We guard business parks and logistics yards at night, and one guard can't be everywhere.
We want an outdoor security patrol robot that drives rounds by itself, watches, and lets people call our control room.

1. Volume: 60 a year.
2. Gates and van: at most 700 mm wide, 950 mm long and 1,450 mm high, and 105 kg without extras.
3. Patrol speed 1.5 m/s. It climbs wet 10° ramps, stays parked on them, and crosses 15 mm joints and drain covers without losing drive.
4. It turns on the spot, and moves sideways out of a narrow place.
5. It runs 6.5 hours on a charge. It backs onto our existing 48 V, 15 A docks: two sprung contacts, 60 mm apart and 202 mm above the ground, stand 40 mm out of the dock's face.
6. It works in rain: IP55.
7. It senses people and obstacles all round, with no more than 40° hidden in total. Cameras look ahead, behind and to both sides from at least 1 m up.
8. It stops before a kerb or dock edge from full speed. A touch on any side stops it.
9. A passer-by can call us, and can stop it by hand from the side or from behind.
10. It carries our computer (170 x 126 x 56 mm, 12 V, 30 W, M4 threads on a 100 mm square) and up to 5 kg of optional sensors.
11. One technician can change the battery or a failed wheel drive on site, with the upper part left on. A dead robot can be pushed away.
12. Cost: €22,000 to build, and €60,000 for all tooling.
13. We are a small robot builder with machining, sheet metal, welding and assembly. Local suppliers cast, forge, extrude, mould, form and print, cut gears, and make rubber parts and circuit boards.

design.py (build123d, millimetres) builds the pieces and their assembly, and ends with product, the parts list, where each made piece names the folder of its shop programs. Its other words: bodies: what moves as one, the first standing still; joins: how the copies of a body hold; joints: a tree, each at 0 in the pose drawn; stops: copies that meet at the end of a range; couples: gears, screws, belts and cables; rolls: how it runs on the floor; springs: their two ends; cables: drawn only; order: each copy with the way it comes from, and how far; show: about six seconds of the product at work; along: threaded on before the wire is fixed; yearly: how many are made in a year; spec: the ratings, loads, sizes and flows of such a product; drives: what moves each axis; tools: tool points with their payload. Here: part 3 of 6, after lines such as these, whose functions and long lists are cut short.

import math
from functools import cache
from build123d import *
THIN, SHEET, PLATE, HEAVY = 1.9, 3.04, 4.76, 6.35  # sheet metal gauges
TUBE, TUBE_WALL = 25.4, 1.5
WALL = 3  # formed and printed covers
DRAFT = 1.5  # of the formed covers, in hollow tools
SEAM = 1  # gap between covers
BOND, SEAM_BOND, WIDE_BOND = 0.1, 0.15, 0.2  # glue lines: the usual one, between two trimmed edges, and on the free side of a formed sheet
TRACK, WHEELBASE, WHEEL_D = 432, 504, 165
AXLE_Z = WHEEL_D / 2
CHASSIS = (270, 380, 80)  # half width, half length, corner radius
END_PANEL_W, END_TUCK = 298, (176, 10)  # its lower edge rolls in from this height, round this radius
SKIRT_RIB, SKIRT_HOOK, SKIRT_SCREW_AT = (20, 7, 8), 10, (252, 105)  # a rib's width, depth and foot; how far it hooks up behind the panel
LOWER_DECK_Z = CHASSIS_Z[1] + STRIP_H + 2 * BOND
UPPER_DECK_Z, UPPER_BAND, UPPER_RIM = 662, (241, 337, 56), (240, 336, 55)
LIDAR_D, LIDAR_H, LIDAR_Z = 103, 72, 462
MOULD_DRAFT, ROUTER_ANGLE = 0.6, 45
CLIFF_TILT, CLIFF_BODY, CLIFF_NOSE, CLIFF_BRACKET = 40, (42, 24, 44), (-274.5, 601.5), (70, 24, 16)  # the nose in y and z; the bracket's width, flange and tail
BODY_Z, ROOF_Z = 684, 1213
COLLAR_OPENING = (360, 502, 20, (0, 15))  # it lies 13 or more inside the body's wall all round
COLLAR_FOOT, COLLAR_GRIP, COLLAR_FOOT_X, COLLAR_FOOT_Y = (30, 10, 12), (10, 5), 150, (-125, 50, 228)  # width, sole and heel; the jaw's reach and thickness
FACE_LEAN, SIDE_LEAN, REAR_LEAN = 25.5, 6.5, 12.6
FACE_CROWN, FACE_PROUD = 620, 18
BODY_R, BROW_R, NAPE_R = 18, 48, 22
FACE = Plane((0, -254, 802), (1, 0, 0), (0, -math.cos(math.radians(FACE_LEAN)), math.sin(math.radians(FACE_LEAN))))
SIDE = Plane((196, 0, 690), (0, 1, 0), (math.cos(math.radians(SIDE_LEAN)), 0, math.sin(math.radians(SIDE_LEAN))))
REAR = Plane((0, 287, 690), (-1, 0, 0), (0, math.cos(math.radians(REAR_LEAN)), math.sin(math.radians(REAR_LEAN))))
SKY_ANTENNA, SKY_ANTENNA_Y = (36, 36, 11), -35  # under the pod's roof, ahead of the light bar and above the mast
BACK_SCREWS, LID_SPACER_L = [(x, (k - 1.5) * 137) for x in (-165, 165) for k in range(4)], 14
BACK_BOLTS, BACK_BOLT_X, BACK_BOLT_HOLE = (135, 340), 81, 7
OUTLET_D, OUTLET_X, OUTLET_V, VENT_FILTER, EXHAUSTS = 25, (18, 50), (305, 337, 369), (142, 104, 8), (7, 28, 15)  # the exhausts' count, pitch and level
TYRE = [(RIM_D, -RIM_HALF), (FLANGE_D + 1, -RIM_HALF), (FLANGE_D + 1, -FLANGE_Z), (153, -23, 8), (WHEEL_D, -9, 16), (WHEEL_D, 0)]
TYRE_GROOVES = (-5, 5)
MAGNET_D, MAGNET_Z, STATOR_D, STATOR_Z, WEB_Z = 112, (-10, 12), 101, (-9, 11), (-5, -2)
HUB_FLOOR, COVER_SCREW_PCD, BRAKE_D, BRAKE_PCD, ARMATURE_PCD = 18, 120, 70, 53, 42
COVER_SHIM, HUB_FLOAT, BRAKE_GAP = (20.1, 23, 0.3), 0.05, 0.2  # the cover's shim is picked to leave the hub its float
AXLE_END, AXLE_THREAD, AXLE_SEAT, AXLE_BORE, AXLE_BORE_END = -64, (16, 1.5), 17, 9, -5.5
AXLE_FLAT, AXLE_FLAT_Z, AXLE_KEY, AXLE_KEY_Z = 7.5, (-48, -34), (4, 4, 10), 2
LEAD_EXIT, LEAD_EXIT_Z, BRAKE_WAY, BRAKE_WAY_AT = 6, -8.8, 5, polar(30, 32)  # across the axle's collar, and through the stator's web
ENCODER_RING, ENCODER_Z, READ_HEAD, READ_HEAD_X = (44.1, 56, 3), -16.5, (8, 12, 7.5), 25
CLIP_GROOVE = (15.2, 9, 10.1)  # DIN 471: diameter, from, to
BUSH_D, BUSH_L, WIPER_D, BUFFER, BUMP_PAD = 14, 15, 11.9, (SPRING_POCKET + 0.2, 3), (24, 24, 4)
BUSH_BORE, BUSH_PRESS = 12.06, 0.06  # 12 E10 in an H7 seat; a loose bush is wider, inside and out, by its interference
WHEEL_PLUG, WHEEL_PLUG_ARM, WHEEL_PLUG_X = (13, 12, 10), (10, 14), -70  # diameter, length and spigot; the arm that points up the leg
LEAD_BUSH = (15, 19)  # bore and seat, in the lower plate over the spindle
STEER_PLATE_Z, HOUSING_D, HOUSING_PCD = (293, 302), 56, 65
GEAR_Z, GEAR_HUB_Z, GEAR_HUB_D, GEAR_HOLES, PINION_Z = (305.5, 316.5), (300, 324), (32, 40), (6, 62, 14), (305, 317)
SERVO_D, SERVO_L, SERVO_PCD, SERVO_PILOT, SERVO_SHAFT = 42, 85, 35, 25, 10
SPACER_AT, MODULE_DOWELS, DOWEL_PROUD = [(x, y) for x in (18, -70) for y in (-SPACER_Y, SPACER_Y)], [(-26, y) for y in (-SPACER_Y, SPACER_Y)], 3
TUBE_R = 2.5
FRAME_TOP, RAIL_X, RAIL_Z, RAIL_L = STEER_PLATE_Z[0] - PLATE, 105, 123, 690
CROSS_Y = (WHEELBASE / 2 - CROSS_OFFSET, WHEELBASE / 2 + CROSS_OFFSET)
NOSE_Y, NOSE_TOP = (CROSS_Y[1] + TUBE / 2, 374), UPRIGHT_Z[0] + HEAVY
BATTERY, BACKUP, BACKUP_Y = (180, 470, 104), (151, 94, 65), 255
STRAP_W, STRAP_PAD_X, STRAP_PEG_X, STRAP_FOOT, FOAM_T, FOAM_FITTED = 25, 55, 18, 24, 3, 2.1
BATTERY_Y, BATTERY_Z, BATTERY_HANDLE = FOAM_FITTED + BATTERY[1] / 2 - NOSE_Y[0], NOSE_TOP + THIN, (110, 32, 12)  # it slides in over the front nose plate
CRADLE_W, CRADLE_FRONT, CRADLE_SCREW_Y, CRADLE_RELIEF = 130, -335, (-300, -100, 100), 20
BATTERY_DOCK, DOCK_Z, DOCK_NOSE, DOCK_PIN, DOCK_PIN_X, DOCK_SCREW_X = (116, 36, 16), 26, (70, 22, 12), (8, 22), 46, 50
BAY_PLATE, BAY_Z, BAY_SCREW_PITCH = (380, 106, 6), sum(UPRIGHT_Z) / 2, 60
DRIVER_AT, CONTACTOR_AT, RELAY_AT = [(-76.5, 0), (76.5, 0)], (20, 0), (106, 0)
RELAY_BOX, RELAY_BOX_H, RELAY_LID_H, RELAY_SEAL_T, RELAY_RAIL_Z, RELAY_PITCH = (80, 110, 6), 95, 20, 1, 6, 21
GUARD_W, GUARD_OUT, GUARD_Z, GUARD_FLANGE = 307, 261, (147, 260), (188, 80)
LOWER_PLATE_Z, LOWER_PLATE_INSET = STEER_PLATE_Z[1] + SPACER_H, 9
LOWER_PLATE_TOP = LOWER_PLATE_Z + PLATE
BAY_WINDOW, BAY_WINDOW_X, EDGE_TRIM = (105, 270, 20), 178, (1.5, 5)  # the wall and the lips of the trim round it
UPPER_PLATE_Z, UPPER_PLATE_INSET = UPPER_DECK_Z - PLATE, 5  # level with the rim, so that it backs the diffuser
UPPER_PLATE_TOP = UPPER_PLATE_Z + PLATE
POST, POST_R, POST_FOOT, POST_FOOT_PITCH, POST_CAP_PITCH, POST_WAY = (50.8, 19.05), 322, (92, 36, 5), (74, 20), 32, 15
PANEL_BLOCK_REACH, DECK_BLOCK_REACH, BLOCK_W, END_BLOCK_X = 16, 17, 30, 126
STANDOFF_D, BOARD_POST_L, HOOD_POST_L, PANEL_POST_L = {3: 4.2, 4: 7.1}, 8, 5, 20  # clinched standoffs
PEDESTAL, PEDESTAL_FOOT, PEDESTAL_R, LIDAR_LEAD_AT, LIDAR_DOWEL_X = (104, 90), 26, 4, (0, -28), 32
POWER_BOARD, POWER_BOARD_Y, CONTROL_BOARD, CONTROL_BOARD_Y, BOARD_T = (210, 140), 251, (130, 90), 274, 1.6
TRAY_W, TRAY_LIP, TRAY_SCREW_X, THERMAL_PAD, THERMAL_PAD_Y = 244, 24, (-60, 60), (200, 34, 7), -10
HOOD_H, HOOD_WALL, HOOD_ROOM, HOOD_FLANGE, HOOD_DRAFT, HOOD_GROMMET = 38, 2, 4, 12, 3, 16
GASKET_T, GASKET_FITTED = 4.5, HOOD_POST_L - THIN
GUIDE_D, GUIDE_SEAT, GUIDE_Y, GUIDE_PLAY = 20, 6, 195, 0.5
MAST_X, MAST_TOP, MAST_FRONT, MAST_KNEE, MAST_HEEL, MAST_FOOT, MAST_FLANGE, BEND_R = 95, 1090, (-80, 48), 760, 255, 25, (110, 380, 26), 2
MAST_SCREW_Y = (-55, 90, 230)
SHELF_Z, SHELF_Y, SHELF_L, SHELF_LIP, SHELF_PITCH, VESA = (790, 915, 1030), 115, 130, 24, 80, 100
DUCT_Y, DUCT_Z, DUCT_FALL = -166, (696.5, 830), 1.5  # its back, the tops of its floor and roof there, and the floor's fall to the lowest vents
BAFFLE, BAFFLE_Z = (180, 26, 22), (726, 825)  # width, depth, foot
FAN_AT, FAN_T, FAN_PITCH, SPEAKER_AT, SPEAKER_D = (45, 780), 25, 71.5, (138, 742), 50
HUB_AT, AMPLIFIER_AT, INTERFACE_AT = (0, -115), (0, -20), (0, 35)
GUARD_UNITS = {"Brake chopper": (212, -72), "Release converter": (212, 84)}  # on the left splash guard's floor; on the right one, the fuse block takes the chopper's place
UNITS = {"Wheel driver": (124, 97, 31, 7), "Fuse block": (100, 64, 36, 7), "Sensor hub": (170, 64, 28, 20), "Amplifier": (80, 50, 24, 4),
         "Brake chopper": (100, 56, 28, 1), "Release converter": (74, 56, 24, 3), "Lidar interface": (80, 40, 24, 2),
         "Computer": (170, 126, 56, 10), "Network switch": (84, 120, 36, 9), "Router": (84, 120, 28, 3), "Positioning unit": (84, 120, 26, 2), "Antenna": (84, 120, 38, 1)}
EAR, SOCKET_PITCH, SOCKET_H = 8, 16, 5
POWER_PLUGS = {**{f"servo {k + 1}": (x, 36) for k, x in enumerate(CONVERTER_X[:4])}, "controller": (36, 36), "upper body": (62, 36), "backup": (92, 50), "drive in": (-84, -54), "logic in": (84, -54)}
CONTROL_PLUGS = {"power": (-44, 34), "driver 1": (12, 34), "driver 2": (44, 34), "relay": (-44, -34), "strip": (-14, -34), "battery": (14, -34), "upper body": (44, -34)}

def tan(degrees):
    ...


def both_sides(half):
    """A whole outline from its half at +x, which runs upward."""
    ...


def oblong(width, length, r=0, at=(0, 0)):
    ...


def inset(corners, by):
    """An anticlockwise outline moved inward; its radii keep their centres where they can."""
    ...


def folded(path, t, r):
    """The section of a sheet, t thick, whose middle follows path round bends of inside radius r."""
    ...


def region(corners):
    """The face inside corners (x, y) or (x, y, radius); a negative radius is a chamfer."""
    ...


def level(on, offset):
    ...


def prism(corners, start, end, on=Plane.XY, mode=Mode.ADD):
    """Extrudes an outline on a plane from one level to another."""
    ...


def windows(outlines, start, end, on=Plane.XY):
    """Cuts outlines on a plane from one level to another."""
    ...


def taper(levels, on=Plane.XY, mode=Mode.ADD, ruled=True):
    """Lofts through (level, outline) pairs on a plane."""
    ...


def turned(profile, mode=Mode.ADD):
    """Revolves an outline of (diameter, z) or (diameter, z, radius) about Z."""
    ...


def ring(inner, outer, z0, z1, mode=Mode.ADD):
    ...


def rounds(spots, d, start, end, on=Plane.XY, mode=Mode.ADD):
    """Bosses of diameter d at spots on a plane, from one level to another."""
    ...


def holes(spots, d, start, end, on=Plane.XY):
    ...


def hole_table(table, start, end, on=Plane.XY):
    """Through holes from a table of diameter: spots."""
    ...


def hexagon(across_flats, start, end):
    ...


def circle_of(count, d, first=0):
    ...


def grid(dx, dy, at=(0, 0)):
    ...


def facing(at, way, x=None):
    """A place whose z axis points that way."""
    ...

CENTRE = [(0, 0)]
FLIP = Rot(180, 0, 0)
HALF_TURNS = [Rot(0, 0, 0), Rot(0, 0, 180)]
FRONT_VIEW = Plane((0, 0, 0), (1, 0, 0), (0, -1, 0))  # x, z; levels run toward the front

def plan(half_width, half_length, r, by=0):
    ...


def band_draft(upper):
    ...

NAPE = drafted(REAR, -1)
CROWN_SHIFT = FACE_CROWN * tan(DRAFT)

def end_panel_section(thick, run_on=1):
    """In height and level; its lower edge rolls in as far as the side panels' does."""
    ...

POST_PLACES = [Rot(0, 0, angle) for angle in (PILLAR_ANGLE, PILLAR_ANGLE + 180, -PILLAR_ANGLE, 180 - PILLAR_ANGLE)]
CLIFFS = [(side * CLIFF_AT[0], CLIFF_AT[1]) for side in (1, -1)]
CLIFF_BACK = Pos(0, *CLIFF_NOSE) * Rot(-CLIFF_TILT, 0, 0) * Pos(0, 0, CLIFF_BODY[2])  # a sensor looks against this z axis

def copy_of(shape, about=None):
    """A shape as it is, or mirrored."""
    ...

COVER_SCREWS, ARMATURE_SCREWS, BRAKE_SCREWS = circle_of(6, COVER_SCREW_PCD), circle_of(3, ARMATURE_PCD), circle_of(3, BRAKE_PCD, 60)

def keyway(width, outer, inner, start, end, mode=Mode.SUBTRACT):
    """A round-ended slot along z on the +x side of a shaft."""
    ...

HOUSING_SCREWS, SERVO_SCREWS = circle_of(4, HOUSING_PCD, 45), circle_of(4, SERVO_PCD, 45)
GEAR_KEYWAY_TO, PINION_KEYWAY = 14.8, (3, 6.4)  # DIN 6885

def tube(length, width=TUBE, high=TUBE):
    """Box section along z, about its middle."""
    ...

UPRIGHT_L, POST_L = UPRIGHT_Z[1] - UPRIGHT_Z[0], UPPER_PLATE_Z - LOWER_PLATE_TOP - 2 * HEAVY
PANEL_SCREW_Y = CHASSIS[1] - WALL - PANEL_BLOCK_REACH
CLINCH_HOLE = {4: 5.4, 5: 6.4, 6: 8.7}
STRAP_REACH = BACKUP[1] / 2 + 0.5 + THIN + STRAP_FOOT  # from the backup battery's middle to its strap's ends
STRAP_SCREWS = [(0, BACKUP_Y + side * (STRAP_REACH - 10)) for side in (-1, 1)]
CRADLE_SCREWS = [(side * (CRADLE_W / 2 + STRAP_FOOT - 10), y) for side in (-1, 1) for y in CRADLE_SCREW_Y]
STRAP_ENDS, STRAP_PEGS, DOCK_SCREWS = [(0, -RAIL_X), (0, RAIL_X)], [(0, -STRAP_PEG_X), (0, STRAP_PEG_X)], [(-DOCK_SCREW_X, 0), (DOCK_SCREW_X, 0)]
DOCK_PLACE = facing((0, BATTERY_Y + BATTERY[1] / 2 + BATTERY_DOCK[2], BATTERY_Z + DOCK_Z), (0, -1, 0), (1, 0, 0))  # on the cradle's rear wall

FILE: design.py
@cache
def make_battery_cradle():
    """The battery slides along it onto the dock, and is drawn out forward by its handle while the robot stands on its wheels."""
    side, top, sole, foot = (CRADLE_W - THIN) / 2, BATTERY_Z - THIN / 2, RAIL_Z + THIN / 2, CRADLE_W / 2 + STRAP_FOOT
    wall, end, half = DOCK_PLACE.position.Y + THIN / 2, DOCK_PLACE.position.Y - CRADLE_RELIEF, BATTERY_DOCK[0] / 2 + 1
    with BuildPart() as cradle:
        prism(folded(both_sides([(foot, sole), (side, sole), (side, top)]), THIN, BEND_R), -end, -CRADLE_FRONT, FRONT_VIEW)
        prism(folded([(end, top), (wall, top), (wall, BATTERY_Z + DOCK_Z + BATTERY_DOCK[1] / 2 + 2)], THIN, BEND_R), -half, half, Plane.YZ)
        holes(CRADLE_SCREWS, 5.5, RAIL_Z, RAIL_Z + THIN)
        windows([oblong(*DOCK_NOSE[:2], 3)], -THIN, 0, DOCK_PLACE)
        holes(DOCK_SCREWS, 4.5, -THIN, 0, DOCK_PLACE)
    return cradle.part


@cache
def make_battery_strap():
    """Screwed across the front uprights: its pads press the battery onto the dock, and its pegs hold it down."""
    with BuildPart() as band:
        prism(oblong(STRAP_W, 2 * RAIL_X + TUBE, 3), 0, PLATE)
        hole_table({5.5: STRAP_ENDS, STANDOFF_D[4]: STRAP_PEGS}, 0, PLATE)
    return band.part


@cache
def make_backup_strap():
    side, top = STRAP_REACH - STRAP_FOOT - THIN / 2, BACKUP[2] + FOAM_FITTED + THIN / 2
    with BuildPart() as band:
        prism(folded(both_sides([(STRAP_REACH, THIN / 2), (side, THIN / 2), (side, top)])[::-1], THIN, BEND_R), -STRAP_W / 2, STRAP_W / 2, Plane.YZ)
        holes([(x, y - BACKUP_Y) for x, y in STRAP_SCREWS], 5.5, 0, THIN)
    return band.part


@cache
def make_strap_pad():
    with BuildPart() as pad:
        prism(oblong(STRAP_W, 54, 2), 0, FOAM_T)
    return pad.part


def ears(name, at=(0, 0)):
    """The screw holes in the two ears of a bought box."""
    return [(at[0] + side * (UNITS[name][0] / 2 + EAR), at[1]) for side in (-1, 1)]


BAY_SCREWS = grid(2 * CROSS_Y[0], BAY_SCREW_PITCH)
CONTACTOR_SCREWS, RAIL_SCREWS = [(0, -34), (0, 34)], [(-28, 0), (28, 0)]
RELAY_BOX_SCREWS, RELAY_LID_SCREWS = grid(50, 80), grid(*(size - 2 * RELAY_BOX[2] for size in RELAY_BOX[:2]))
shifted = lambda spots, at: [(x + at[0], y + at[1]) for x, y in spots]
DRIVER_PLATE_TAPS = {4: [spot for at in DRIVER_AT for spot in ears("Wheel driver", at)]}
SWITCH_PLATE_TAPS = {4: shifted(CONTACTOR_SCREWS, CONTACTOR_AT)}
GUARD_SCREWS = [(x, y + along) for name, (x, y) in GUARD_UNITS.items() for along, _ in ears(name)]
SKIRT_SCREWS = [(SKIRT_SCREW_AT[0], side * SKIRT_SCREW_AT[1]) for side in (-1, 1)]


@cache
def make_driver_plate():
    """Takes the heat of the two wheel drivers."""
    with BuildPart() as plate:
        prism(oblong(*BAY_PLATE), 0, PLATE)
        hole_table({**DRIVER_PLATE_TAPS, 5.5: BAY_SCREWS}, 0, PLATE)
    return plate.part


@cache
def make_switchgear_plate():
    with BuildPart() as plate:
        prism(oblong(*BAY_PLATE), 0, PLATE)
        hole_table({**SWITCH_PLATE_TAPS, 4.5: shifted(RELAY_BOX_SCREWS, RELAY_AT), 5.5: BAY_SCREWS}, 0, PLATE)
    return plate.part


@cache
def make_splash_guard():
    """Shields a bay from the wheels' spray and from hands, and takes the skirt's screws; all that stands in the bay is sealed."""
    (z0, z1), (reach, high), face = GUARD_Z, GUARD_FLANGE, RAIL_X + TUBE / 2 + PLATE
    wall, floor, root = (GUARD_W + THIN) / 2, z0 + THIN / 2, face + THIN + BEND_R + 0.01
    with BuildPart() as guard:
        prism(folded([(-wall, z1), (-wall, floor), (wall, floor), (wall, z1)], THIN, BEND_R), root, GUARD_OUT, Plane.YZ)
        for side in (-1, 1):
            prism(folded([(root + 5, side * wall), (face + THIN / 2, side * wall), (face + THIN / 2, side * reach)], THIN, BEND_R), BAY_Z - high / 2, BAY_Z + high / 2)
        holes(shifted(BAY_SCREWS, (0, BAY_Z)), 5.5, face, face + THIN, Plane.YZ)
        hole_table({11: in_plan(side_panel_blocks()[:3]), CLINCH_HOLE[4]: GUARD_SCREWS + SKIRT_SCREWS}, z0, z0 + THIN)
    return guard.part


# ================================================================ deck plates and posts
CORNER_NAMES = ["front left", "front right", "rear left", "rear right"]
CORNERS = [Pos(x * TRACK / 2, y * WHEELBASE / 2) * Rot(0, 0, 90 - 90 * x) for y in (-1, 1) for x in (1, -1)]  # x points outward


def at_each(places, spots, z=0):
    """Every spot on every place."""
    return [place * Pos(x, y, z) for place in places for x, y in spots]


def in_plan(places):
    return [(place.position.X, place.position.Y) for place in places]


def side_panel_blocks():
    """On the left side panel: three along it, and one at each end."""
    x = END_PANEL_W / 2 + SEAM + 20
    along = [Pos(CHASSIS[0] - WALL - PANEL_BLOCK_REACH, y) for y in (-130, 0, 130)]
    return along + [Pos(x, way * (CHASSIS[1] - 20 * tan(DRAFT))) * Rot(0, 0, way * (90 - DRAFT)) * Pos(-WALL - PANEL_BLOCK_REACH, 0) for way in (-1, 1)]


def deck_blocks(upper):
    half = (UPPER_BAND[0] - (UPPER_DECK_Z - UPPER_PLATE_Z) * band_draft(True)) if upper else (CHASSIS[0] - (LOWER_PLATE_TOP - LOWER_DECK_Z) * band_draft(False))
    return at_each(HALF_TURNS, [(half - WALL - DECK_BLOCK_REACH, y) for y in ((-170, 170) if upper else (-65, 65))])


TOP_BLOCKS = [turn * place for turn in HALF_TURNS for place in side_panel_blocks()] + [turn * Pos(x, -PANEL_SCREW_Y) * Rot(0, 0, -90) for turn in HALF_TURNS for x in (-END_BLOCK_X, END_BLOCK_X)]
POSTS = [place * Pos(POST_R, 0) for place in POST_PLACES]
POST_CAP_TAPS = {6: [(-POST_CAP_PITCH / 2, 0), (POST_CAP_PITCH / 2, 0)]}
PEDESTAL_SCREWS = grid(PEDESTAL[0] + 2 * PEDESTAL_FOOT - 20, PEDESTAL[1] - 24)
POWER_BOARD_HOLES = grid(POWER_BOARD[0] - 10, POWER_BOARD[1] - 10) + grid(64, POWER_BOARD[1] - 10)
CONTROL_BOARD_HOLES = grid(CONTROL_BOARD[0] - 10, CONTROL_BOARD[1] - 10) + [(0, side * (CONTROL_BOARD[1] / 2 - 5)) for side in (-1, 1)]


def hood_outline(board, by=0):
    """The foot of a board's hood, grown by a width."""
    return inset(oblong(*(size + 2 * HOOD_ROOM for size in board), 8), -by)


def hood_screws(board):
    width, length = (size + 2 * (HOOD_ROOM + HOOD_FLANGE / 2) for size in board)
    return grid(width, length - 40) + grid(width / 3, length)


POST_SCREWS = at_each(POSTS, grid(*POST_FOOT_PITCH))
LOWER_PLATE_TAPS, LOWER_PLATE_SEATS = {4: PEDESTAL_SCREWS}, {CLINCH_HOLE[5]: in_plan(POST_SCREWS), CLINCH_HOLE[6]: in_plan(at_each(CORNERS, SPACER_AT)), STANDOFF_D[4]: in_plan(TOP_BLOCKS)}
COLLAR_FEET = [Pos(side * COLLAR_FOOT_X, y) * Rot(0, 0, 90 - 90 * side) for side in (1, -1) for y in COLLAR_FOOT_Y]
GUIDES = grid(COLLAR_OPENING[0] - GUIDE_D - 2 * GUIDE_PLAY, 2 * GUIDE_Y)
MAST_SCREWS = [(side * (MAST_X + THIN + MAST_FOOT - 10), y) for side in (1, -1) for y in MAST_SCREW_Y]
CLIFF_SCREWS, CLIFF_SEAT = [(-12, 0), (12, 0)], (CLIFF_BACK * Pos(0, 0, THIN / 2)).position
CLIFF_BEND = (CLIFF_SEAT.Y - (UPPER_PLATE_Z - THIN / 2 - CLIFF_SEAT.Z) / tan(CLIFF_TILT), UPPER_PLATE_Z - THIN / 2)
BRACKET_HOLES = [(side * (CLIFF_BRACKET[0] / 2 - 7), CLIFF_BEND[0] - CLIFF_BRACKET[1] + 10) for side in (-1, 1)]
BRACKET_SCREWS = [spot for x, _ in CLIFFS for spot in shifted(BRACKET_HOLES, (x, 0))]
BOX_SCREWS = ears("Sensor hub", HUB_AT) + ears("Amplifier", AMPLIFIER_AT) + ears("Lidar interface", INTERFACE_AT)
SENSOR_SCREWS = grid(160, 150, (0, 165))  # for optional sensors, between the mast's cheeks
UPPER_PLATE_TAPS, UPPER_PLATE_SEATS = {4: MAST_SCREWS + BRACKET_SCREWS + BOX_SCREWS + GUIDES, 5: SENSOR_SCREWS}, {CLINCH_HOLE[5]: in_plan(COLLAR_FEET)}


@cache
def make_lower_plate():
    with BuildPart() as plate:
        prism(plan(*CHASSIS, LOWER_PLATE_INSET), 0, PLATE)
        windows([oblong(*BAY_WINDOW, (side * BAY_WINDOW_X, 0)) for side in (-1, 1)] + [oblong(200, 160, 20, (0, side * 250)) for side in (-1, 1)], 0, PLATE)
        clear = {LEAD_BUSH[1]: in_plan(CORNERS), 4.8: in_plan(deck_blocks(False)), POST_WAY: in_plan(POSTS), 40: CENTRE}
        hole_table({**LOWER_PLATE_TAPS, **LOWER_PLATE_SEATS, **clear}, 0, PLATE)
    return plate.part


@cache
def make_upper_plate():
    with BuildPart() as plate:
        prism(plan(*UPPER_BAND, UPPER_PLATE_INSET), 0, PLATE)
        windows([oblong(140, 194, 20, (0, 168)), oblong(150, 50, 20, (0, -195))] + [oblong(66, length, 20, (side * 172, y)) for side in (-1, 1) for length, y in ((124, -38), (90, 122))], 0, PLATE)
        clear = {6.6: in_plan(at_each(POSTS, POST_CAP_TAPS[6])), POST_WAY: in_plan(POSTS), 4.8: in_plan(deck_blocks(True))}
        hole_table({**UPPER_PLATE_TAPS, **UPPER_PLATE_SEATS, **clear}, 0, PLATE)
    return plate.part


@cache
def make_cliff_bracket():
    """Hangs under the upper plate, and tilts a floor sensor forward."""
    (width, flange, tail), (y, z) = CLIFF_BRACKET, CLIFF_BEND
    end = (CLIFF_BACK * Pos(0, tail, THIN / 2)).position
    with BuildPart() as bracket:
        prism(folded([(y - flange, z), (y, z), (end.Y, end.Z)], THIN, BEND_R), -width / 2, width / 2, Plane.YZ)
        holes(BRACKET_HOLES, 4.5, UPPER_PLATE_Z - THIN, UPPER_PLATE_Z)
        holes(CLIFF_SCREWS, 4.5, 0, THIN, CLIFF_BACK)
    return bracket.part


@cache
def make_post():
    with BuildPart() as post:
        tube(POST_L, *POST)
    return post.part


@cache
def make_post_foot():
    with BuildPart() as foot:
        prism(oblong(*POST_FOOT), 0, HEAVY)
        hole_table({5.5: grid(*POST_FOOT_PITCH), POST_WAY: CENTRE}, 0, HEAVY)
    return foot.part


@cache
def make_post_cap():
    with BuildPart() as cap:
        prism(oblong(*POST, TUBE_R), 0, HEAVY)
        hole_table({**POST_CAP_TAPS, POST_WAY: CENTRE}, 0, HEAVY)
    return cap.part


@cache
def make_lidar_pedestal():
    side, top, foot = PEDESTAL[0] / 2 - SHEET / 2, LIDAR_Z - LOWER_PLATE_TOP - SHEET / 2, PEDESTAL[0] / 2 + PEDESTAL_FOOT
    with BuildPart() as pedestal:
        prism(folded([(-foot, SHEET / 2), (-side, SHEET / 2), (-side, top), (side, top), (side, SHEET / 2), (foot, SHEET / 2)], SHEET, PEDESTAL_R), -PEDESTAL[1] / 2, PEDESTAL[1] / 2, FRONT_VIEW)
        hole_table({4.5: PEDESTAL_SCREWS, 6.6: CENTRE, 14: [LIDAR_LEAD_AT], 4.3: [(-LIDAR_DOWEL_X, 0), (LIDAR_DOWEL_X, 0)]}, 0, top + SHEET)
    return pedestal.part


# Blocks are bonded to a cover's wall at +x; the mouth of the screw's hole lies at the origin.
INSERT_HOLE, PANEL_BLOCK_H, PANEL_BLOCK_WALL, PANEL_BLOCK_HOLE, SILL_BLOCK_H = (5, 9), 22, 2.5, 5, 28
PANEL_BLOCK = oblong(PANEL_BLOCK_REACH + 10 - BOND / 2, BLOCK_W, 4.5, ((PANEL_BLOCK_REACH - 10 - BOND / 2) / 2, 0))


@cache
def panel_block_box(wall=0):
    outline = inset(PANEL_BLOCK, wall)
    with BuildPart() as box:
        taper([(-PANEL_BLOCK_H, outline), (-wall, inset(outline, (PANEL_BLOCK_H - wall) * tan(MOULD_DRAFT)))])
        fillet(box.faces().sort_by(Axis.Z)[-1].edges(), 3.8 - wall)
    return box.part


@cache
def make_panel_block():
    """A hollow box, screwed from below to a standoff under the lower plate: the panels come off with the deck in place."""
    outer, inner = panel_block_box(), panel_block_box(PANEL_BLOCK_WALL)
    with BuildPart() as block:
        add(outer)
        add(inner, mode=Mode.SUBTRACT)
        holes(CENTRE, PANEL_BLOCK_HOLE, -PANEL_BLOCK_WALL, 0)
    return block.part


@cache
def make_sill_block():
    """Holds an end panel's lower edge to the nose plate."""
    inside = [(PANEL_BLOCK_REACH + level, NOSE_TOP - z, r) for z, level, r in end_panel_section(WALL + BOND, 3)[:3]]
    with BuildPart() as block:
        prism(PANEL_BLOCK, -SILL_BLOCK_H, 0)
        prism([*inside, (2 * PANEL_BLOCK_REACH, inside[-1][1]), (2 * PANEL_BLOCK_REACH, inside[0][1])], -BLOCK_W, BLOCK_W, Plane.XZ, Mode.SUBTRACT)
        holes(CENTRE, INSERT_HOLE[0], -INSERT_HOLE[1], 0)
    return block.part


@cache
def make_collar_guide():
    """Four of these centre the upper body in its collar's opening, and take a push from the side."""
    high = BODY_Z - UPPER_PLATE_TOP + 6
    with BuildPart() as guide:
        turned([(4.5, 0), (GUIDE_D, 0), (GUIDE_D, high - 5), (GUIDE_D - 6, high), (9, high), (9, GUIDE_SEAT), (4.5, GUIDE_SEAT)])
    return guide.part


@cache
def make_deck_block():
    high, reach = 11, DECK_BLOCK_REACH - WIDE_BOND
    with BuildPart() as block:
        prism([(-7, 0), (-7, -high), (reach - high * band_draft(False), -high), (reach, 0)], -BLOCK_W / 2, BLOCK_W / 2, FRONT_VIEW)
        holes(CENTRE, INSERT_HOLE[0], -high, 0)
    return block.part


# ================================================================ mast
MAST_BACK = NAPE.offset(-WALL - BOND)  # the outside of the rear flange
SHELF_SCREWS = [(SHELF_Y + dy, z - SHELF_LIP + 9) for z in SHELF_Z for dy in (-SHELF_PITCH / 2, SHELF_PITCH / 2)]


@cache
def make_left_cheek():
    """One side of the mast, with a foot and a rear flange that takes the body's bolts; a hand passes its front edge to the sockets."""
    v0, v1, leg = MAST_FLANGE
    mid, z0 = MAST_X + THIN / 2, UPPER_PLATE_TOP + BEND_R + THIN
    rear = Plane(REAR.origin, (1, 0, 0), REAR.y_dir)  # x, and the distance out of the rear plane
    back = lambda x: -x * tan(DRAFT) - (WALL + BOND + THIN / 2) / math.cos(math.radians(DRAFT))
    root = back(mid) - (BEND_R + THIN / 2) * tan(45 - DRAFT / 2) - 0.01
    edge_y = lambda z: REAR.origin.Y + root / math.cos(math.radians(REAR_LEAN)) - (z - REAR.origin.Z) * tan(REAR_LEAN)
    knee = REAR.origin.Z + (edge_y(REAR.origin.Z) - MAST_HEEL) / tan(REAR_LEAN)
    with BuildPart() as cheek:
        prism([(MAST_FRONT[0], z0), (MAST_HEEL, z0), (MAST_HEEL, knee), (edge_y(MAST_TOP), MAST_TOP, 4), (MAST_FRONT[1], MAST_TOP, 10), (MAST_FRONT[1], MAST_KNEE, 30), (MAST_FRONT[0], z0 + 40, 10)],
              MAST_X, MAST_X + THIN, Plane.YZ)
        prism(folded([(mid, z0 + 5), (mid, UPPER_PLATE_TOP + THIN / 2), (MAST_X + THIN + MAST_FOOT, UPPER_PLATE_TOP + THIN / 2)], THIN, BEND_R), -MAST_HEEL, -MAST_FRONT[0], FRONT_VIEW)
        prism(folded([(mid, root - 5), (mid, back(mid)), (mid - leg, back(mid - leg))], THIN, BEND_R), v0, v1, rear)
        windows([oblong(110, 60, 15, (SHELF_Y - 10, UPPER_PLATE_Z + 50))] + [oblong(80, 50, 15, (SHELF_Y + 10, z + 55)) for z in SHELF_Z[:2]], MAST_X, MAST_X + THIN, Plane.YZ)
        holes(SHELF_SCREWS, 4.5, MAST_X, MAST_X + THIN, Plane.YZ)
        holes(MAST_SCREWS[:3], 4.5, UPPER_PLATE_TOP, UPPER_PLATE_TOP + THIN)
        holes([(-BACK_BOLT_X, v) for v in BACK_BOLTS], CLINCH_HOLE[5], -THIN - 1, 1, MAST_BACK)
    return cheek.part


@cache
def make_right_cheek():
    return copy_of(make_left_cheek(), Plane.YZ)


@cache
def make_shelf():
    side = MAST_X - THIN / 2
    with BuildPart() as shelf:
        prism(folded([(-side, -SHELF_LIP), (-side, -THIN / 2), (side, -THIN / 2), (side, -SHELF_LIP)], THIN, BEND_R), -SHELF_L / 2, SHELF_L / 2, FRONT_VIEW)
        holes(grid(VESA, VESA), 4.5, -THIN, 0)  # VESA 100
        windows([oblong(60, 80, 10)], -THIN, 0)
        holes([(dy, 9 - SHELF_LIP) for dy in (-SHELF_PITCH / 2, SHELF_PITCH / 2)], CLINCH_HOLE[4], -MAST_X, MAST_X, Plane.YZ)
    return shelf.part


DUCT_BACK = FRONT_VIEW.offset(-DUCT_Y)
FANS, SPEAKERS = ([(side * x, z) for side in (1, -1)] for x, z in (FAN_AT, SPEAKER_AT))
SPEAKER_SCREWS = [(0, -30), (0, 30)]
DUCT_SCREWS = [spot for at in FANS for spot in grid(FAN_PITCH, FAN_PITCH, at)] + [spot for at in SPEAKERS for spot in shifted(SPEAKER_SCREWS, at)]
BAFFLE_SCREWS = [(side * (BAFFLE[0] / 2 + BAFFLE[2] - 9), FAN_AT[1]) for side in (1, -1)]


def inside_front(x, z):
    """The y of the upper body's inner front, less a glue line."""
    out = math.sqrt((FACE_CROWN - WALL - WIDE_BOND) ** 2 - (abs(x) + CROWN_SHIFT) ** 2) - FACE_CROWN - FACE_PROUD
    return FACE.origin.Y + (z - FACE.origin.Z) * tan(FACE_LEAN) - out / math.cos(math.radians(FACE_LEAN))


def inside_side(z):
    """The x of its inner side, less a glue line."""
    return SIDE.origin.X - (z - SIDE.origin.Z) * tan(SIDE_LEAN) - (WALL + WIDE_BOND) / math.cos(math.radians(SIDE_LEAN))


def trim_to_front(top, half):
    """Cuts the duct's floor or roof, whose top is that plane, to the inside of the body."""
    at = lambda x, z: top.to_local_coords(Vector(x, inside_front(x, z), z))
    arc = [(x, at(x, top.origin.Z - at(x, top.origin.Z).Z).Y) for x in (0, half / 2, half)]
    with BuildSketch() as kept:
        with BuildLine() as rim:
            ThreePointArc(*arc)
            Polyline(arc[-1], (half, 0), (0, 0), arc[0])
        add(Face(rim.wire()))
        fillet(kept.vertices().sort_by_distance(arc[-1])[0], BODY_R - WALL)
        mirror(about=Plane.YZ)
    with BuildSketch(top) as waste:
        add(region(oblong(500, 200, at=(0, -100 - BEND_R - THIN / 2))))
        add(kept.sketch, mode=Mode.SUBTRACT)
    extrude(waste.sketch, amount=2 * THIN, both=True, mode=Mode.SUBTRACT)

@cache
def make_vent_duct():
    """Walls off a wet box behind the vents, with a bead of adhesive sealant all round. Rain runs off its floor through the lowest slots; both fans blow inward from its back."""
    (z0, z1), back, reach = DUCT_Z, DUCT_Y - THIN / 2, 130
    low, high = z0 + BEND_R + 0.5, z1 - THIN - BEND_R  # where the back is flat
    with BuildPart() as duct:
        prism(folded([(back - reach, z0 - THIN / 2 - reach * tan(DUCT_FALL)), (back, z0 - THIN / 2), (back, z1 - THIN / 2), (back - reach, z1 - THIN / 2)], THIN, BEND_R), -200, 200, Plane.YZ)
        edge = [(inside_side(low), BODY_Z), (inside_side(low), low), (inside_side(high - 4), high - 4), (inside_side(z1), high - 0.5), (inside_side(z1), z1 + 1)]
        prism(both_sides(edge), -1, 2 * reach, DUCT_BACK, Mode.INTERSECT)
        trim_to_front(Plane(Pos(0, back, z0) * Rot(DUCT_FALL, 0, 0)), inside_side(low))
        trim_to_front(Plane((0, back, z1)), inside_side(z1))
        hole_table({76: FANS, SPEAKER_D - 6: SPEAKERS, CLINCH_HOLE[4]: DUCT_SCREWS + BAFFLE_SCREWS}, 0, THIN, DUCT_BACK)
    return duct.part


@cache
def make_vent_baffle():
    """Stands between the vents and the fans: the air turns up under it, and leaves its spray behind."""
    width, depth, foot = BAFFLE
    y = DUCT_Y - 1.5 * THIN
    with BuildPart() as baffle:
        prism(folded(both_sides([(width / 2 + foot, y), (width / 2, y), (width / 2, y - depth)]), THIN, BEND_R), *BAFFLE_Z)
        holes(BAFFLE_SCREWS, 4.5, THIN, 2 * THIN, DUCT_BACK)
    return baffle.part


@cache
def make_vent_filter():
    """Open-cell foam over the outlets, inside the back panel."""
    with BuildPart() as mat:
        prism(oblong(*VENT_FILTER[:2], 6), 0, VENT_FILTER[2])
    return mat.part


# ================================================================ circuit boards
@cache
def make_power_board():
    with BuildPart() as board:
        prism(oblong(*POWER_BOARD, 3), 0, BOARD_T)
        holes(POWER_BOARD_HOLES, 3.2, 0, BOARD_T)
    return board.part


@cache
def make_controller_board():
    with BuildPart() as board:
        prism(oblong(*CONTROL_BOARD, 3), 0, BOARD_T)
        holes(CONTROL_BOARD_HOLES, 3.2, 0, BOARD_T)
    return board.part


def board_tray(board, y, board_holes):
    """Slides onto the frame behind an end panel, with its board and hood; two screws hold its lip."""
    lip, inner = y - NOSE_Y[0] - THIN / 2, board[1] / 2 + HOOD_ROOM + HOOD_FLANGE + 2
    with BuildPart() as tray:
        prism(folded([(lip, -THIN - TRAY_LIP), (lip, -THIN / 2), (inner, -THIN / 2)], THIN, BEND_R), -TRAY_W / 2, TRAY_W / 2, Plane.YZ)
        hole_table({STANDOFF_D[3]: board_holes, STANDOFF_D[4]: hood_screws(board)}, -THIN, 0)
        holes([(x, -THIN - TUBE / 2) for x in TRAY_SCREW_X], 6, -lip - THIN, -lip + THIN, FRONT_VIEW)
    return tray.part


@cache
def make_power_tray():
    return board_tray(POWER_BOARD, POWER_BOARD_Y, POWER_BOARD_HOLES)


@cache
def make_controller_tray():
    return board_tray(CONTROL_BOARD, CONTROL_BOARD_Y, CONTROL_BOARD_HOLES)


@cache
def hood_body(board, wall=0):
    foot = GASKET_FITTED + HOOD_WALL
    at = lambda z: (z, hood_outline(board, -wall - (z - foot) * tan(HOOD_DRAFT)))
    with BuildPart() as body:
        taper([at(GASKET_FITTED), at(HOOD_H - wall)])
        fillet(body.faces().sort_by(Axis.Z)[-1].edges(), 4 - wall)
    return body.part


def hood(board, plugs):
    """Keeps spray off a board: it is screwed onto standoffs, which set the squeeze of its gasket.

    Finished leads are plugged in on the bench: a Micro-Fit plug, 14.5 over its latch, passes its hole, and a split grommet then closes round the lead.
    """
    outer, inner = hood_body(board), hood_body(board, HOOD_WALL)
    with BuildPart() as cover:
        add(outer)
        prism(hood_outline(board, HOOD_FLANGE), GASKET_FITTED, GASKET_FITTED + HOOD_WALL)
        add(inner, mode=Mode.SUBTRACT)
        fillet(cover.faces().sort_by(Axis.Z)[0].inner_wires()[0].edges(), HOOD_WALL - 0.1)
        hole_table({4.5: hood_screws(board), HOOD_GROMMET: list(plugs.values())}, 0, HOOD_H)
    return cover.part


def hood_gasket(board):
    with BuildPart() as gasket:
        prism(hood_outline(board, HOOD_FLANGE), 0, GASKET_T)
        prism(hood_outline(board, -HOOD_WALL), 0, GASKET_T, mode=Mode.SUBTRACT)
        holes(hood_screws(board), STANDOFF_D[4] + 0.2, 0, GASKET_T)
    return gasket.part


@cache
def make_power_hood():
    return hood(POWER_BOARD, POWER_PLUGS)


@cache
def make_controller_hood():
    return hood(CONTROL_BOARD, CONTROL_PLUGS)


@cache
def make_power_gasket():
    return hood_gasket(POWER_BOARD)


@cache
def make_controller_gasket():
    return hood_gasket(CONTROL_BOARD)


# ================================================================ standard parts
@cache
def plain_ring(inner, outer, width):
    """Washers, standoffs and seals."""
    with BuildPart() as part:
        ring(inner, outer, 0, width)
    return part.part


def shaft_seal(bore, seat, width):
    """Its lip presses on the shaft, and its rubber case is 0.2 over its seat."""
    return plain_ring(bore - 0.02, seat + 0.2, width)


def raceway(size, play=0):
    d, outer, width = size
    land = d + 0.32 * (outer - d) + play
    return [(land, 0), (land, width / 2 - 1), (land + 1.5, width / 2 - 0.5), (land + 1.5, width / 2 + 0.5), (land, width / 2 + 1), (land, width)]


@cache
def inner_ring(size):
    with BuildPart() as part:
        turned([(size[0], 0), *raceway(size), (size[0], size[2])])
    return part.part


@cache
def outer_ring(size):
    with BuildPart() as part:
        turned([(size[1], 0), *raceway(size, 0.2), (size[1], size[2])])
    return part.part


KEY_SIZE = {3: 2, 4: 2.5, 5: 3, 6: 4}


@cache
def screw(head, d, length):
    """ISO 7380 button or flanged, ISO 4762 cap, ISO 10642 countersunk, ISO 4026 set or pan-head tapping screw."""
    tip = [(0, -length), (0.8 * d, -length), (d, 0.1 * d - length)]
    top = {"button": 0.55 * d, "flanged": 0.55 * d, "cap": d, "sunk": 0, "set": 0, "tapping": 0.75 * d}[head]
    wide = 10.5 if d == 6 else 1.9 * d
    outline = {"button": [(d, 0), (wide, 0), (wide, 0.3 * d, 0.2 * d), (0.9 * d, top)], "cap": [(d, 0), (1.7 * d, 0), (1.7 * d, top, -0.1 * d)],
               "flanged": [(d, 0), (2.35 * d, 0), (2.35 * d, 0.2 * d), (wide, 0.2 * d), (0.9 * d, top)],
               "sunk": [(d, -0.62 * d), (2.24 * d, 0)], "set": [(d, 0)], "tapping": [(d, 0), (wide, 0), (wide, top, 0.4 * d)]}[head]
    with BuildPart() as part:
        turned([*tip, *outline, (0, top)])
        prism(circle_of(6, 1.15 * (KEY_SIZE.get(d, 2) - (head == "set"))), top - 0.4 * d, top, mode=Mode.SUBTRACT)
    return part.part


@cache
def nut(d, across_flats, high):
    with BuildPart() as part:
        hexagon(across_flats, 0, high)
        holes(CENTRE, d, 0, high)
    return part.part


@cache
def clinch_nut(d):
    body, high = {4: (7.9, 2), 5: (8.7, 2), 6: (11, 4)}[d]
    with BuildPart() as part:
        turned([(d, -0.9), (CLINCH_HOLE[d], -0.9), (CLINCH_HOLE[d], 0), (body, 0), (body, high), (d, high)])
    return part.part


@cache
def sunk_ring(inner, outer, length):
    """Inserts and rivet nuts, from z = 0 down."""
    with BuildPart() as part:
        ring(inner, outer, -length, 0)
    return part.part


@cache
def key(size):
    """DIN 6885 A, lying along z from the floor of its keyway at x = 0."""
    with BuildPart() as part:
        keyway(size[0], size[1], 0, -size[2] / 2, size[2] / 2, Mode.ADD)
    return part.part


@cache
def make_dowel():
    with BuildPart() as pin:
        turned([(0, 0), (4, 0, -0.4), (4, 12, -0.4), (0, 12)])
    return pin.part


@cache
def make_bush():
    bore, seat = BUSH_BORE + BUSH_PRESS, BUSH_D + BUSH_PRESS
    with BuildPart() as bush:
        turned([(bore, 1 - BUSH_L), (seat, 1 - BUSH_L, -0.4), (seat, 0), (20, 0), (20, 1), (bore, 1)])
    return bush.part


@cache
def hood_grommet(lead):
    """As it sits, stretched round its lead."""
    d, wall = HOOD_GROMMET, HOOD_WALL
    with BuildPart() as grommet:
        turned([(lead, -wall - 1.5), (d - 0.5, -wall - 1.5), (d + 2.6, -wall), (d + 1.2, -wall), (d + 1.2, 0), (d + 3, 0), (d + 3, 1.2, 0.8), (lead, 1.2)])
    return grommet.part


@cache
def make_stator_clip():
    with BuildPart() as clip:
        ring(CLIP_GROOVE[0], 19.6, 0, 1)
        prism(oblong(10, 2, at=(-8, 0)), 0, 1, mode=Mode.SUBTRACT)
    return clip.part


@cache
def make_post_grommet():
    """Goes round its lead once the plug has passed."""
    d, grip = POST_WAY, PLATE + HEAVY
    with BuildPart() as grommet:
        turned([(9, -grip - 2), (d - 0.5, -grip - 2), (d + 1, -grip), (d + 0.2, -grip), (d + 0.2, 0), (d + 4, 0), (d + 4, 1.5), (9, 1.5, 1)])
    return grommet.part


@cache
def make_lead_bush():
    """Holds a wheel's lead on the steering axis and off the plate's edge, but lets it turn; its plug passes."""
    inner, d = LEAD_BUSH
    with BuildPart() as bush:
        turned([(inner, -PLATE - 2.5, 0.4), (d - 0.6, -PLATE - 2.5), (d + 1, -PLATE), (d - 0.1, -PLATE), (d - 0.1, 0), (d + 4, 0), (d + 4, 1.5), (inner, 1.5, 1.4)])
    return bush.part


@cache
def make_edge_trim():
    """Round a window of the lower plate, where the wheels' leads dip into the bay."""
    (wall, lip), window = EDGE_TRIM, oblong(*BAY_WINDOW)
    with BuildPart() as trim:
        prism(window, -wall, PLATE + wall)
        prism(inset(window, -lip), -wall, 0)
        prism(inset(window, -lip), PLATE, PLATE + wall)
        windows([inset(window, wall)], -wall, PLATE + wall)
    return trim.part


@cache
def make_thermal_pad():
    with BuildPart() as pad:
        prism(oblong(*THERMAL_PAD[:2]), 0, THERMAL_PAD[2])
    return pad.part


@cache
def make_locknut():
    with BuildPart() as locknut:
        turned([(25, 0), (38, 0), (38, 7, -1.5), (25, 7)])
        windows([oblong(4, 5, at=(x, 0)) for x in (-19, 19)] + [oblong(5, 4, at=(0, y)) for y in (-19, 19)], 0, 7)
    return locknut.part


@cache
def make_lid_spacer():
    with BuildPart() as spacer:
        hexagon(8, 0, LID_SPACER_L)
        holes(CENTRE, 4, 0, LID_SPACER_L)
    return spacer.part


# ================================================================ bought drive parts
@cache
def make_tyre():
    with BuildPart() as tyre:
        turned(TYRE[:-1] + [(d, -z, *r) for d, z, *r in TYRE[-2::-1]])
        for z in TYRE_GROOVES:
            turned([(WHEEL_D - 3, z - 0.8), (WHEEL_D + 2, z - 1.2), (WHEEL_D + 2, z + 1.2), (WHEEL_D - 3, z + 0.8)], Mode.SUBTRACT)
    return tyre.part


@cache
def make_stator():
    """27 wound teeth on a web."""
    (z0, z1), (w0, w1), hub_end = STATOR_Z, WEB_Z, CLIP_GROOVE[1]
    with BuildPart() as stator:
        turned([(16, w0), (72, w0), (72, z0), (74, z0), (74, z0 - 4, 2), (96, z0 - 4, 2), (96, z0), (STATOR_D, z0),
                (STATOR_D, z1), (96, z1), (96, z1 + 4, 2), (74, z1 + 4, 2), (74, z1), (72, z1), (72, w1), (26, w1), (26, hub_end), (16, hub_end)])
        with BuildSketch(Plane.XY.offset(z0)):
            with PolarLocations(STATOR_D / 2, 27):
                Rectangle(4, 2.5)
        extrude(amount=z1 - z0, mode=Mode.SUBTRACT)
        prism(oblong(9.8, AXLE_KEY[0], at=(4.9, 0)), w0, hub_end, mode=Mode.SUBTRACT)
        hole_table({3.4: BRAKE_SCREWS, BRAKE_WAY: [BRAKE_WAY_AT]}, w0, w1)
    return stator.part


@cache
def make_encoder_ring():
    """Sits on the boss of the hub's cover, out of the leads' way."""
    inner, outer, width = ENCODER_RING
    with BuildPart() as encoder:
        turned([(inner, 0, -1.2), (outer, 0), (outer, width), (inner, width)])
    return encoder.part


@cache
def make_sensor_board():
    """The read head stands on the stator's web, and looks at the ring across a gap of 1."""
    with BuildPart() as head:
        prism(oblong(*READ_HEAD[:2], 1), -READ_HEAD[2], 0)
    return head.part


@cache
def make_brake_magnet():
    with BuildPart() as magnet:
        ring(28, BRAKE_D, WEB_Z[1], HUB_FLOOR - 3 - BRAKE_GAP)
        holes(BRAKE_SCREWS, 3, WEB_Z[1], WEB_Z[1] + 8)
    return magnet.part


@cache
def make_brake_armature():
    with BuildPart() as armature:
        ring(30, BRAKE_D, -3, 0)
        with Locations(*[Pos(x, y, -3) * FLIP for x, y in ARMATURE_SCREWS]):
            CounterSinkHole(1.7, 3.36, counter_sink_angle=90)
    return armature.part


@cache
def make_wheel_plug():
    """Turns the wheel's lead up the leg, close to the carrier. Its socket is potted into the axle, so a worn lead unplugs."""
    (d, length, spigot), (arm, reach), axle = WHEEL_PLUG, WHEEL_PLUG_ARM, [(0, AXLE_Z)]
    with BuildPart() as plug:
        rounds(axle, d, AXLE_END - length, AXLE_END, Plane.YZ)
        rounds(axle, AXLE_BORE - BOND, AXLE_END, AXLE_END + spigot, Plane.YZ)
        rounds([(WHEEL_PLUG_X, 0)], arm, AXLE_Z, AXLE_Z + reach)
    return plug.part


SERVO_SOCKETS = [facing((-SERVO_D / 2 - SOCKET_H, 0, -62), (-1, 0, 0)), *[facing((0, side * (SERVO_D / 2 + SOCKET_H), -72), (0, side, 0)) for side in (-1, 1)]]


def sockets(places, d=11):
    """Keyed sockets, whose mouths lie at the places."""
    add([Solid.make_cylinder(d / 2, SOCKET_H + 2, level(place, -SOCKET_H - 2)) for place in places])


@cache
def make_steering_servo():
    """Gearbox, motor, absolute encoder and driver in one case, hanging from its flange at z = 0."""
    with BuildPart() as servo:
        turned([(0, -SERVO_L), (SERVO_D, -SERVO_L, -1.5), (SERVO_D, -36), (SERVO_D - 2, -35), (SERVO_D, -34), (SERVO_D, 0), (SERVO_PILOT - 0.03, 0), (SERVO_PILOT - 0.03, 3, -0.5), (14.1, 3), (14.1, -12), (0, -12)])
        holes(SERVO_SCREWS, 4, -10, 0)
        sockets(SERVO_SOCKETS)
    return servo.part


@cache
def make_servo_shaft():
    seat, end = PINION_Z[0] - STEER_PLATE_Z[0], PINION_Z[1] - STEER_PLATE_Z[0] - 0.5
    with BuildPart() as shaft:
        turned([(0, -11.9), (14, -11.9), (14, seat), (SERVO_SHAFT - 0.02, seat), (SERVO_SHAFT - 0.02, end, -0.5), (4, end), (4, end - 10), (0, end - 10)])
        keyway(PINION_KEYWAY[0] - 0.02, PINION_KEYWAY[1] - 0.2, 4, seat + 1, end - 1, Mode.ADD)
    return shaft.part


@cache
def make_limit_switch():
    """It looks up at the stop finger across a gap of 1; its lead leaves at the side."""
    high = GEAR_HUB_Z[1] - 1 - STEER_PLATE_Z[1]
    with BuildPart() as switch:
        turned([(0, -8), (8, -8), (8, 0), (11, 0), (11, 10), (8, 10), (8, high, -0.5), (0, high)])
    return switch.part


# ================================================================ bought electrics
def socket_rows(count, most):
    """Spots for count sockets, in rows of most."""
    rows, across = math.ceil(count / most), min(count, most)
    return [((k % most - (across - 1) / 2) * SOCKET_PITCH, (k // most - (rows - 1) / 2) * SOCKET_PITCH) for k in range(count)]


def on_shelf(name):
    return UNITS[name][1] >= VESA + 20


def unit_sockets(name):
    """Boxes on a plate have their sockets on top, those on a shelf at the front."""
    width, length, high, count = UNITS[name]
    spots = socket_rows(count, int(width / SOCKET_PITCH))
    if on_shelf(name):
        return [facing((x, -length / 2 - SOCKET_H, high / 2 + z), (0, -1, 0)) for x, z in spots]
    return [Pos(x, y, high + SOCKET_H) for x, y in spots]


def shelf_screws(name):
    return grid(VESA, VESA) if UNITS[name][0] > VESA else [(0, -VESA / 2), (0, VESA / 2)]


@cache
def unit(name):
    width, length, high, _ = UNITS[name]
    with BuildPart() as box:
        prism(oblong(width, length, 4), 0, high)
        if on_shelf(name):
            holes(shelf_screws(name), 4, 0, 8)
        else:
            prism(oblong(width + 4 * EAR - 4, length - 8, 3), 0, 2)
            holes(ears(name), 4.5, 0, 2)
        if name == "Computer":
            windows([oblong(6, length + 2, at=(x, 0)) for x in range(-70, 71, 10)], high - 10, high)
        if name == "Fuse block":  # the lid over the fuses faces the hatch
            prism(oblong(width - 16, high - 10, 3, (0, high / 2 + 2)), length / 2, length / 2 + 8, FRONT_VIEW)
        sockets(unit_sockets(name))
    return box.part


def top_sockets(count, high):
    return [Pos(x, y, high + SOCKET_H) for x, y in socket_rows(count, 3)]


BATTERY_SOCKETS = [facing((x, 0, -SOCKET_H), (0, 0, -1)) for x in (0, -23, 23)]  # behind the dock: main, charge, management
BACKUP_SOCKETS = [Pos(45, y, BACKUP[2] + SOCKET_H) for y in (0, 24)]  # isolator, brake release
CONTACTOR_SOCKETS, RELAY_SOCKETS = top_sockets(3, 56), [Pos(x * RELAY_PITCH, (k - 1.5) * RELAY_PITCH, 72 + SOCKET_H) for k in range(4) for x in (-0.5, 0.5)]
ISOLATOR_SOCKETS = [facing((x, z, -WALL - 40 - SOCKET_H), (0, 0, -1)) for z in (10, -10) for x in (-10, 10)]  # main, then backup
DOCK_SOCKETS, LIDAR_SOCKETS = [facing((0, 0, -WALL - 20 - SOCKET_H), (0, 0, -1))], [facing((*LIDAR_LEAD_AT, -SOCKET_H), (0, 0, -1))]
CLIFF_SOCKETS = [facing((CLIFF_BODY[0] / 2 + SOCKET_H, 0, -12), (1, 0, 0))]
RELEASE_SOCKETS = [facing((x, z, -WALL - 30 - SOCKET_H), (0, 0, -1)) for x, z in socket_rows(3, 2)]  # in, out, stop loop


@cache
def make_battery():
    """With a handle and four peg holes in front, and the dock's mating half sunk into its back."""
    (width, reach, bar), front, back = BATTERY_HANDLE, BATTERY[1] / 2, -BATTERY[1] / 2  # levels seen from the front
    middle, grip = BAY_Z - BATTERY_Z, oblong(width, 2 * reach, bar + 4, (0, -front))
    with BuildPart() as handle:
        prism(grip, middle - bar / 2, middle + bar / 2)
        windows([inset(grip, bar)], middle - bar / 2, middle + bar / 2)
    with BuildPart() as battery:
        prism(oblong(*BATTERY[:2], 6), 0, BATTERY[2])
        fillet(battery.edges().filter_by(Axis.Z, reverse=True), 4)
        add(handle.part)
        holes(grid(2 * STRAP_PEG_X, BAY_SCREW_PITCH, (0, middle)), STANDOFF_D[4] + 0.3, front - 16, front, FRONT_VIEW)
        windows([inset(oblong(*DOCK_NOSE[:2], 3, (0, DOCK_Z)), -0.2)], back, back + DOCK_NOSE[2], FRONT_VIEW)
        holes([(-DOCK_PIN_X, DOCK_Z), (DOCK_PIN_X, DOCK_Z)], DOCK_PIN[0] + 0.2, back, back + DOCK_PIN[1] + 1, FRONT_VIEW)
    return battery.part


@cache
def make_battery_dock():
    """Its pointed pins find the battery before the shrouded contacts meet, and then hold its rear end."""
    (d, length), face = DOCK_PIN, BATTERY_DOCK[2]
    with BuildPart() as dock:
        prism(oblong(*BATTERY_DOCK[:2], 4), 0, face)
        prism(oblong(*DOCK_NOSE[:2], 3), face, face + DOCK_NOSE[2])
        rounds([(-DOCK_PIN_X, 0), (DOCK_PIN_X, 0)], d, face, face + length)
        chamfer(dock.edges().group_by(Axis.Z)[-1], 3)
        holes(DOCK_SCREWS, 4, 0, 8)
        sockets(BATTERY_SOCKETS, 18)
    return dock.part


@cache
def make_backup_battery():
    with BuildPart() as battery:
        prism(oblong(*BACKUP[:2], 4), 0, BACKUP[2])
        fillet(battery.faces().sort_by(Axis.Z)[-1].edges(), 3)
        sockets(BACKUP_SOCKETS)
    return battery.part


@cache
def make_contactor():
    with BuildPart() as contactor:
        turned([(0, 0), (54, 0), (54, 56, 3), (0, 56)])
        prism(oblong(18, 82, 8), 0, 2)
        holes(CONTACTOR_SCREWS, 4.5, 0, 2)
        sockets(CONTACTOR_SOCKETS)
    return contactor.part


@cache
def make_din_rail():
    """EN 60715 top-hat rail, 35 x 7.5."""
    with BuildPart() as rail:
        prism(folded([(-17.5, 7), (-13, 7), (-13, 0.5), (13, 0.5), (13, 7), (17.5, 7)], 1, 0.5), -35, 35, Plane.YZ)
        holes(RAIL_SCREWS, 4.5, 0, 1)
    return rail.part


@cache
def make_safety_relay():
    with BuildPart() as relay:
        prism(oblong(45, 90, 2), 4.5, 72)
        prism(both_sides([(17, 4.5), (17, 6.5), (17.6, 6.5), (17.6, 7.5)]), -30, 30, Plane.YZ, Mode.SUBTRACT)
        sockets(RELAY_SOCKETS)
    return relay.part


RELAY_RIM = RELAY_BOX_H - RELAY_LID_H - RELAY_SEAL_T


def relay_box_wall(z0, z1):
    """With a post in each corner, for the lid's screws."""
    prism(oblong(*RELAY_BOX), z0, z1)
    windows([inset(oblong(*RELAY_BOX), HOOD_WALL)], z0, z1)
    rounds(RELAY_LID_SCREWS, 10, z0, z1)


@cache
def make_relay_box():
    """All its threads are blind."""
    with BuildPart() as box:
        relay_box_wall(0, RELAY_RIM)
        prism(oblong(*RELAY_BOX), 0, HOOD_WALL)
        rounds(RAIL_SCREWS, 9, 0, RELAY_RAIL_Z)
        rounds(RELAY_BOX_SCREWS, 9, 0, 9)
        holes(RAIL_SCREWS, 4, 0.8, RELAY_RAIL_Z)
        holes(RELAY_BOX_SCREWS, 4, 0, 7)
        holes(RELAY_LID_SCREWS, 4, RELAY_RIM - 12, RELAY_RIM)
    return box.part


@cache
def make_relay_box_seal():
    """As it sits, squeezed."""
    with BuildPart() as seal:
        relay_box_wall(RELAY_RIM, RELAY_RIM + RELAY_SEAL_T)
        holes(RELAY_LID_SCREWS, 4.5, RELAY_RIM, RELAY_BOX_H)
    return seal.part


@cache
def make_relay_box_lid():
    with BuildPart() as lid:
        relay_box_wall(RELAY_BOX_H - RELAY_LID_H, RELAY_BOX_H)
        prism(oblong(*RELAY_BOX), RELAY_BOX_H - HOOD_WALL, RELAY_BOX_H)
        hole_table({4.5: RELAY_LID_SCREWS, HOOD_GROMMET: in_plan(RELAY_SOCKETS)}, RELAY_RIM, RELAY_BOX_H)
    return lid.part


@cache
def make_sky_antenna():
    with BuildPart() as patch:
        prism(oblong(*SKY_ANTENNA[:2], 3), -SKY_ANTENNA[2], 0)
    return patch.part


@cache
def make_isolator():
    """Its body stands behind the panel, whose outside is z = 0."""
    with BuildPart() as isolator:
        prism(oblong(40, 40, 4), -WALL - 40, -WALL)
        rounds(CENTRE, 22, -WALL, 7)
        prism(oblong(7, 19, 3), 7, 20)
        sockets(ISOLATOR_SOCKETS)
    return isolator.part
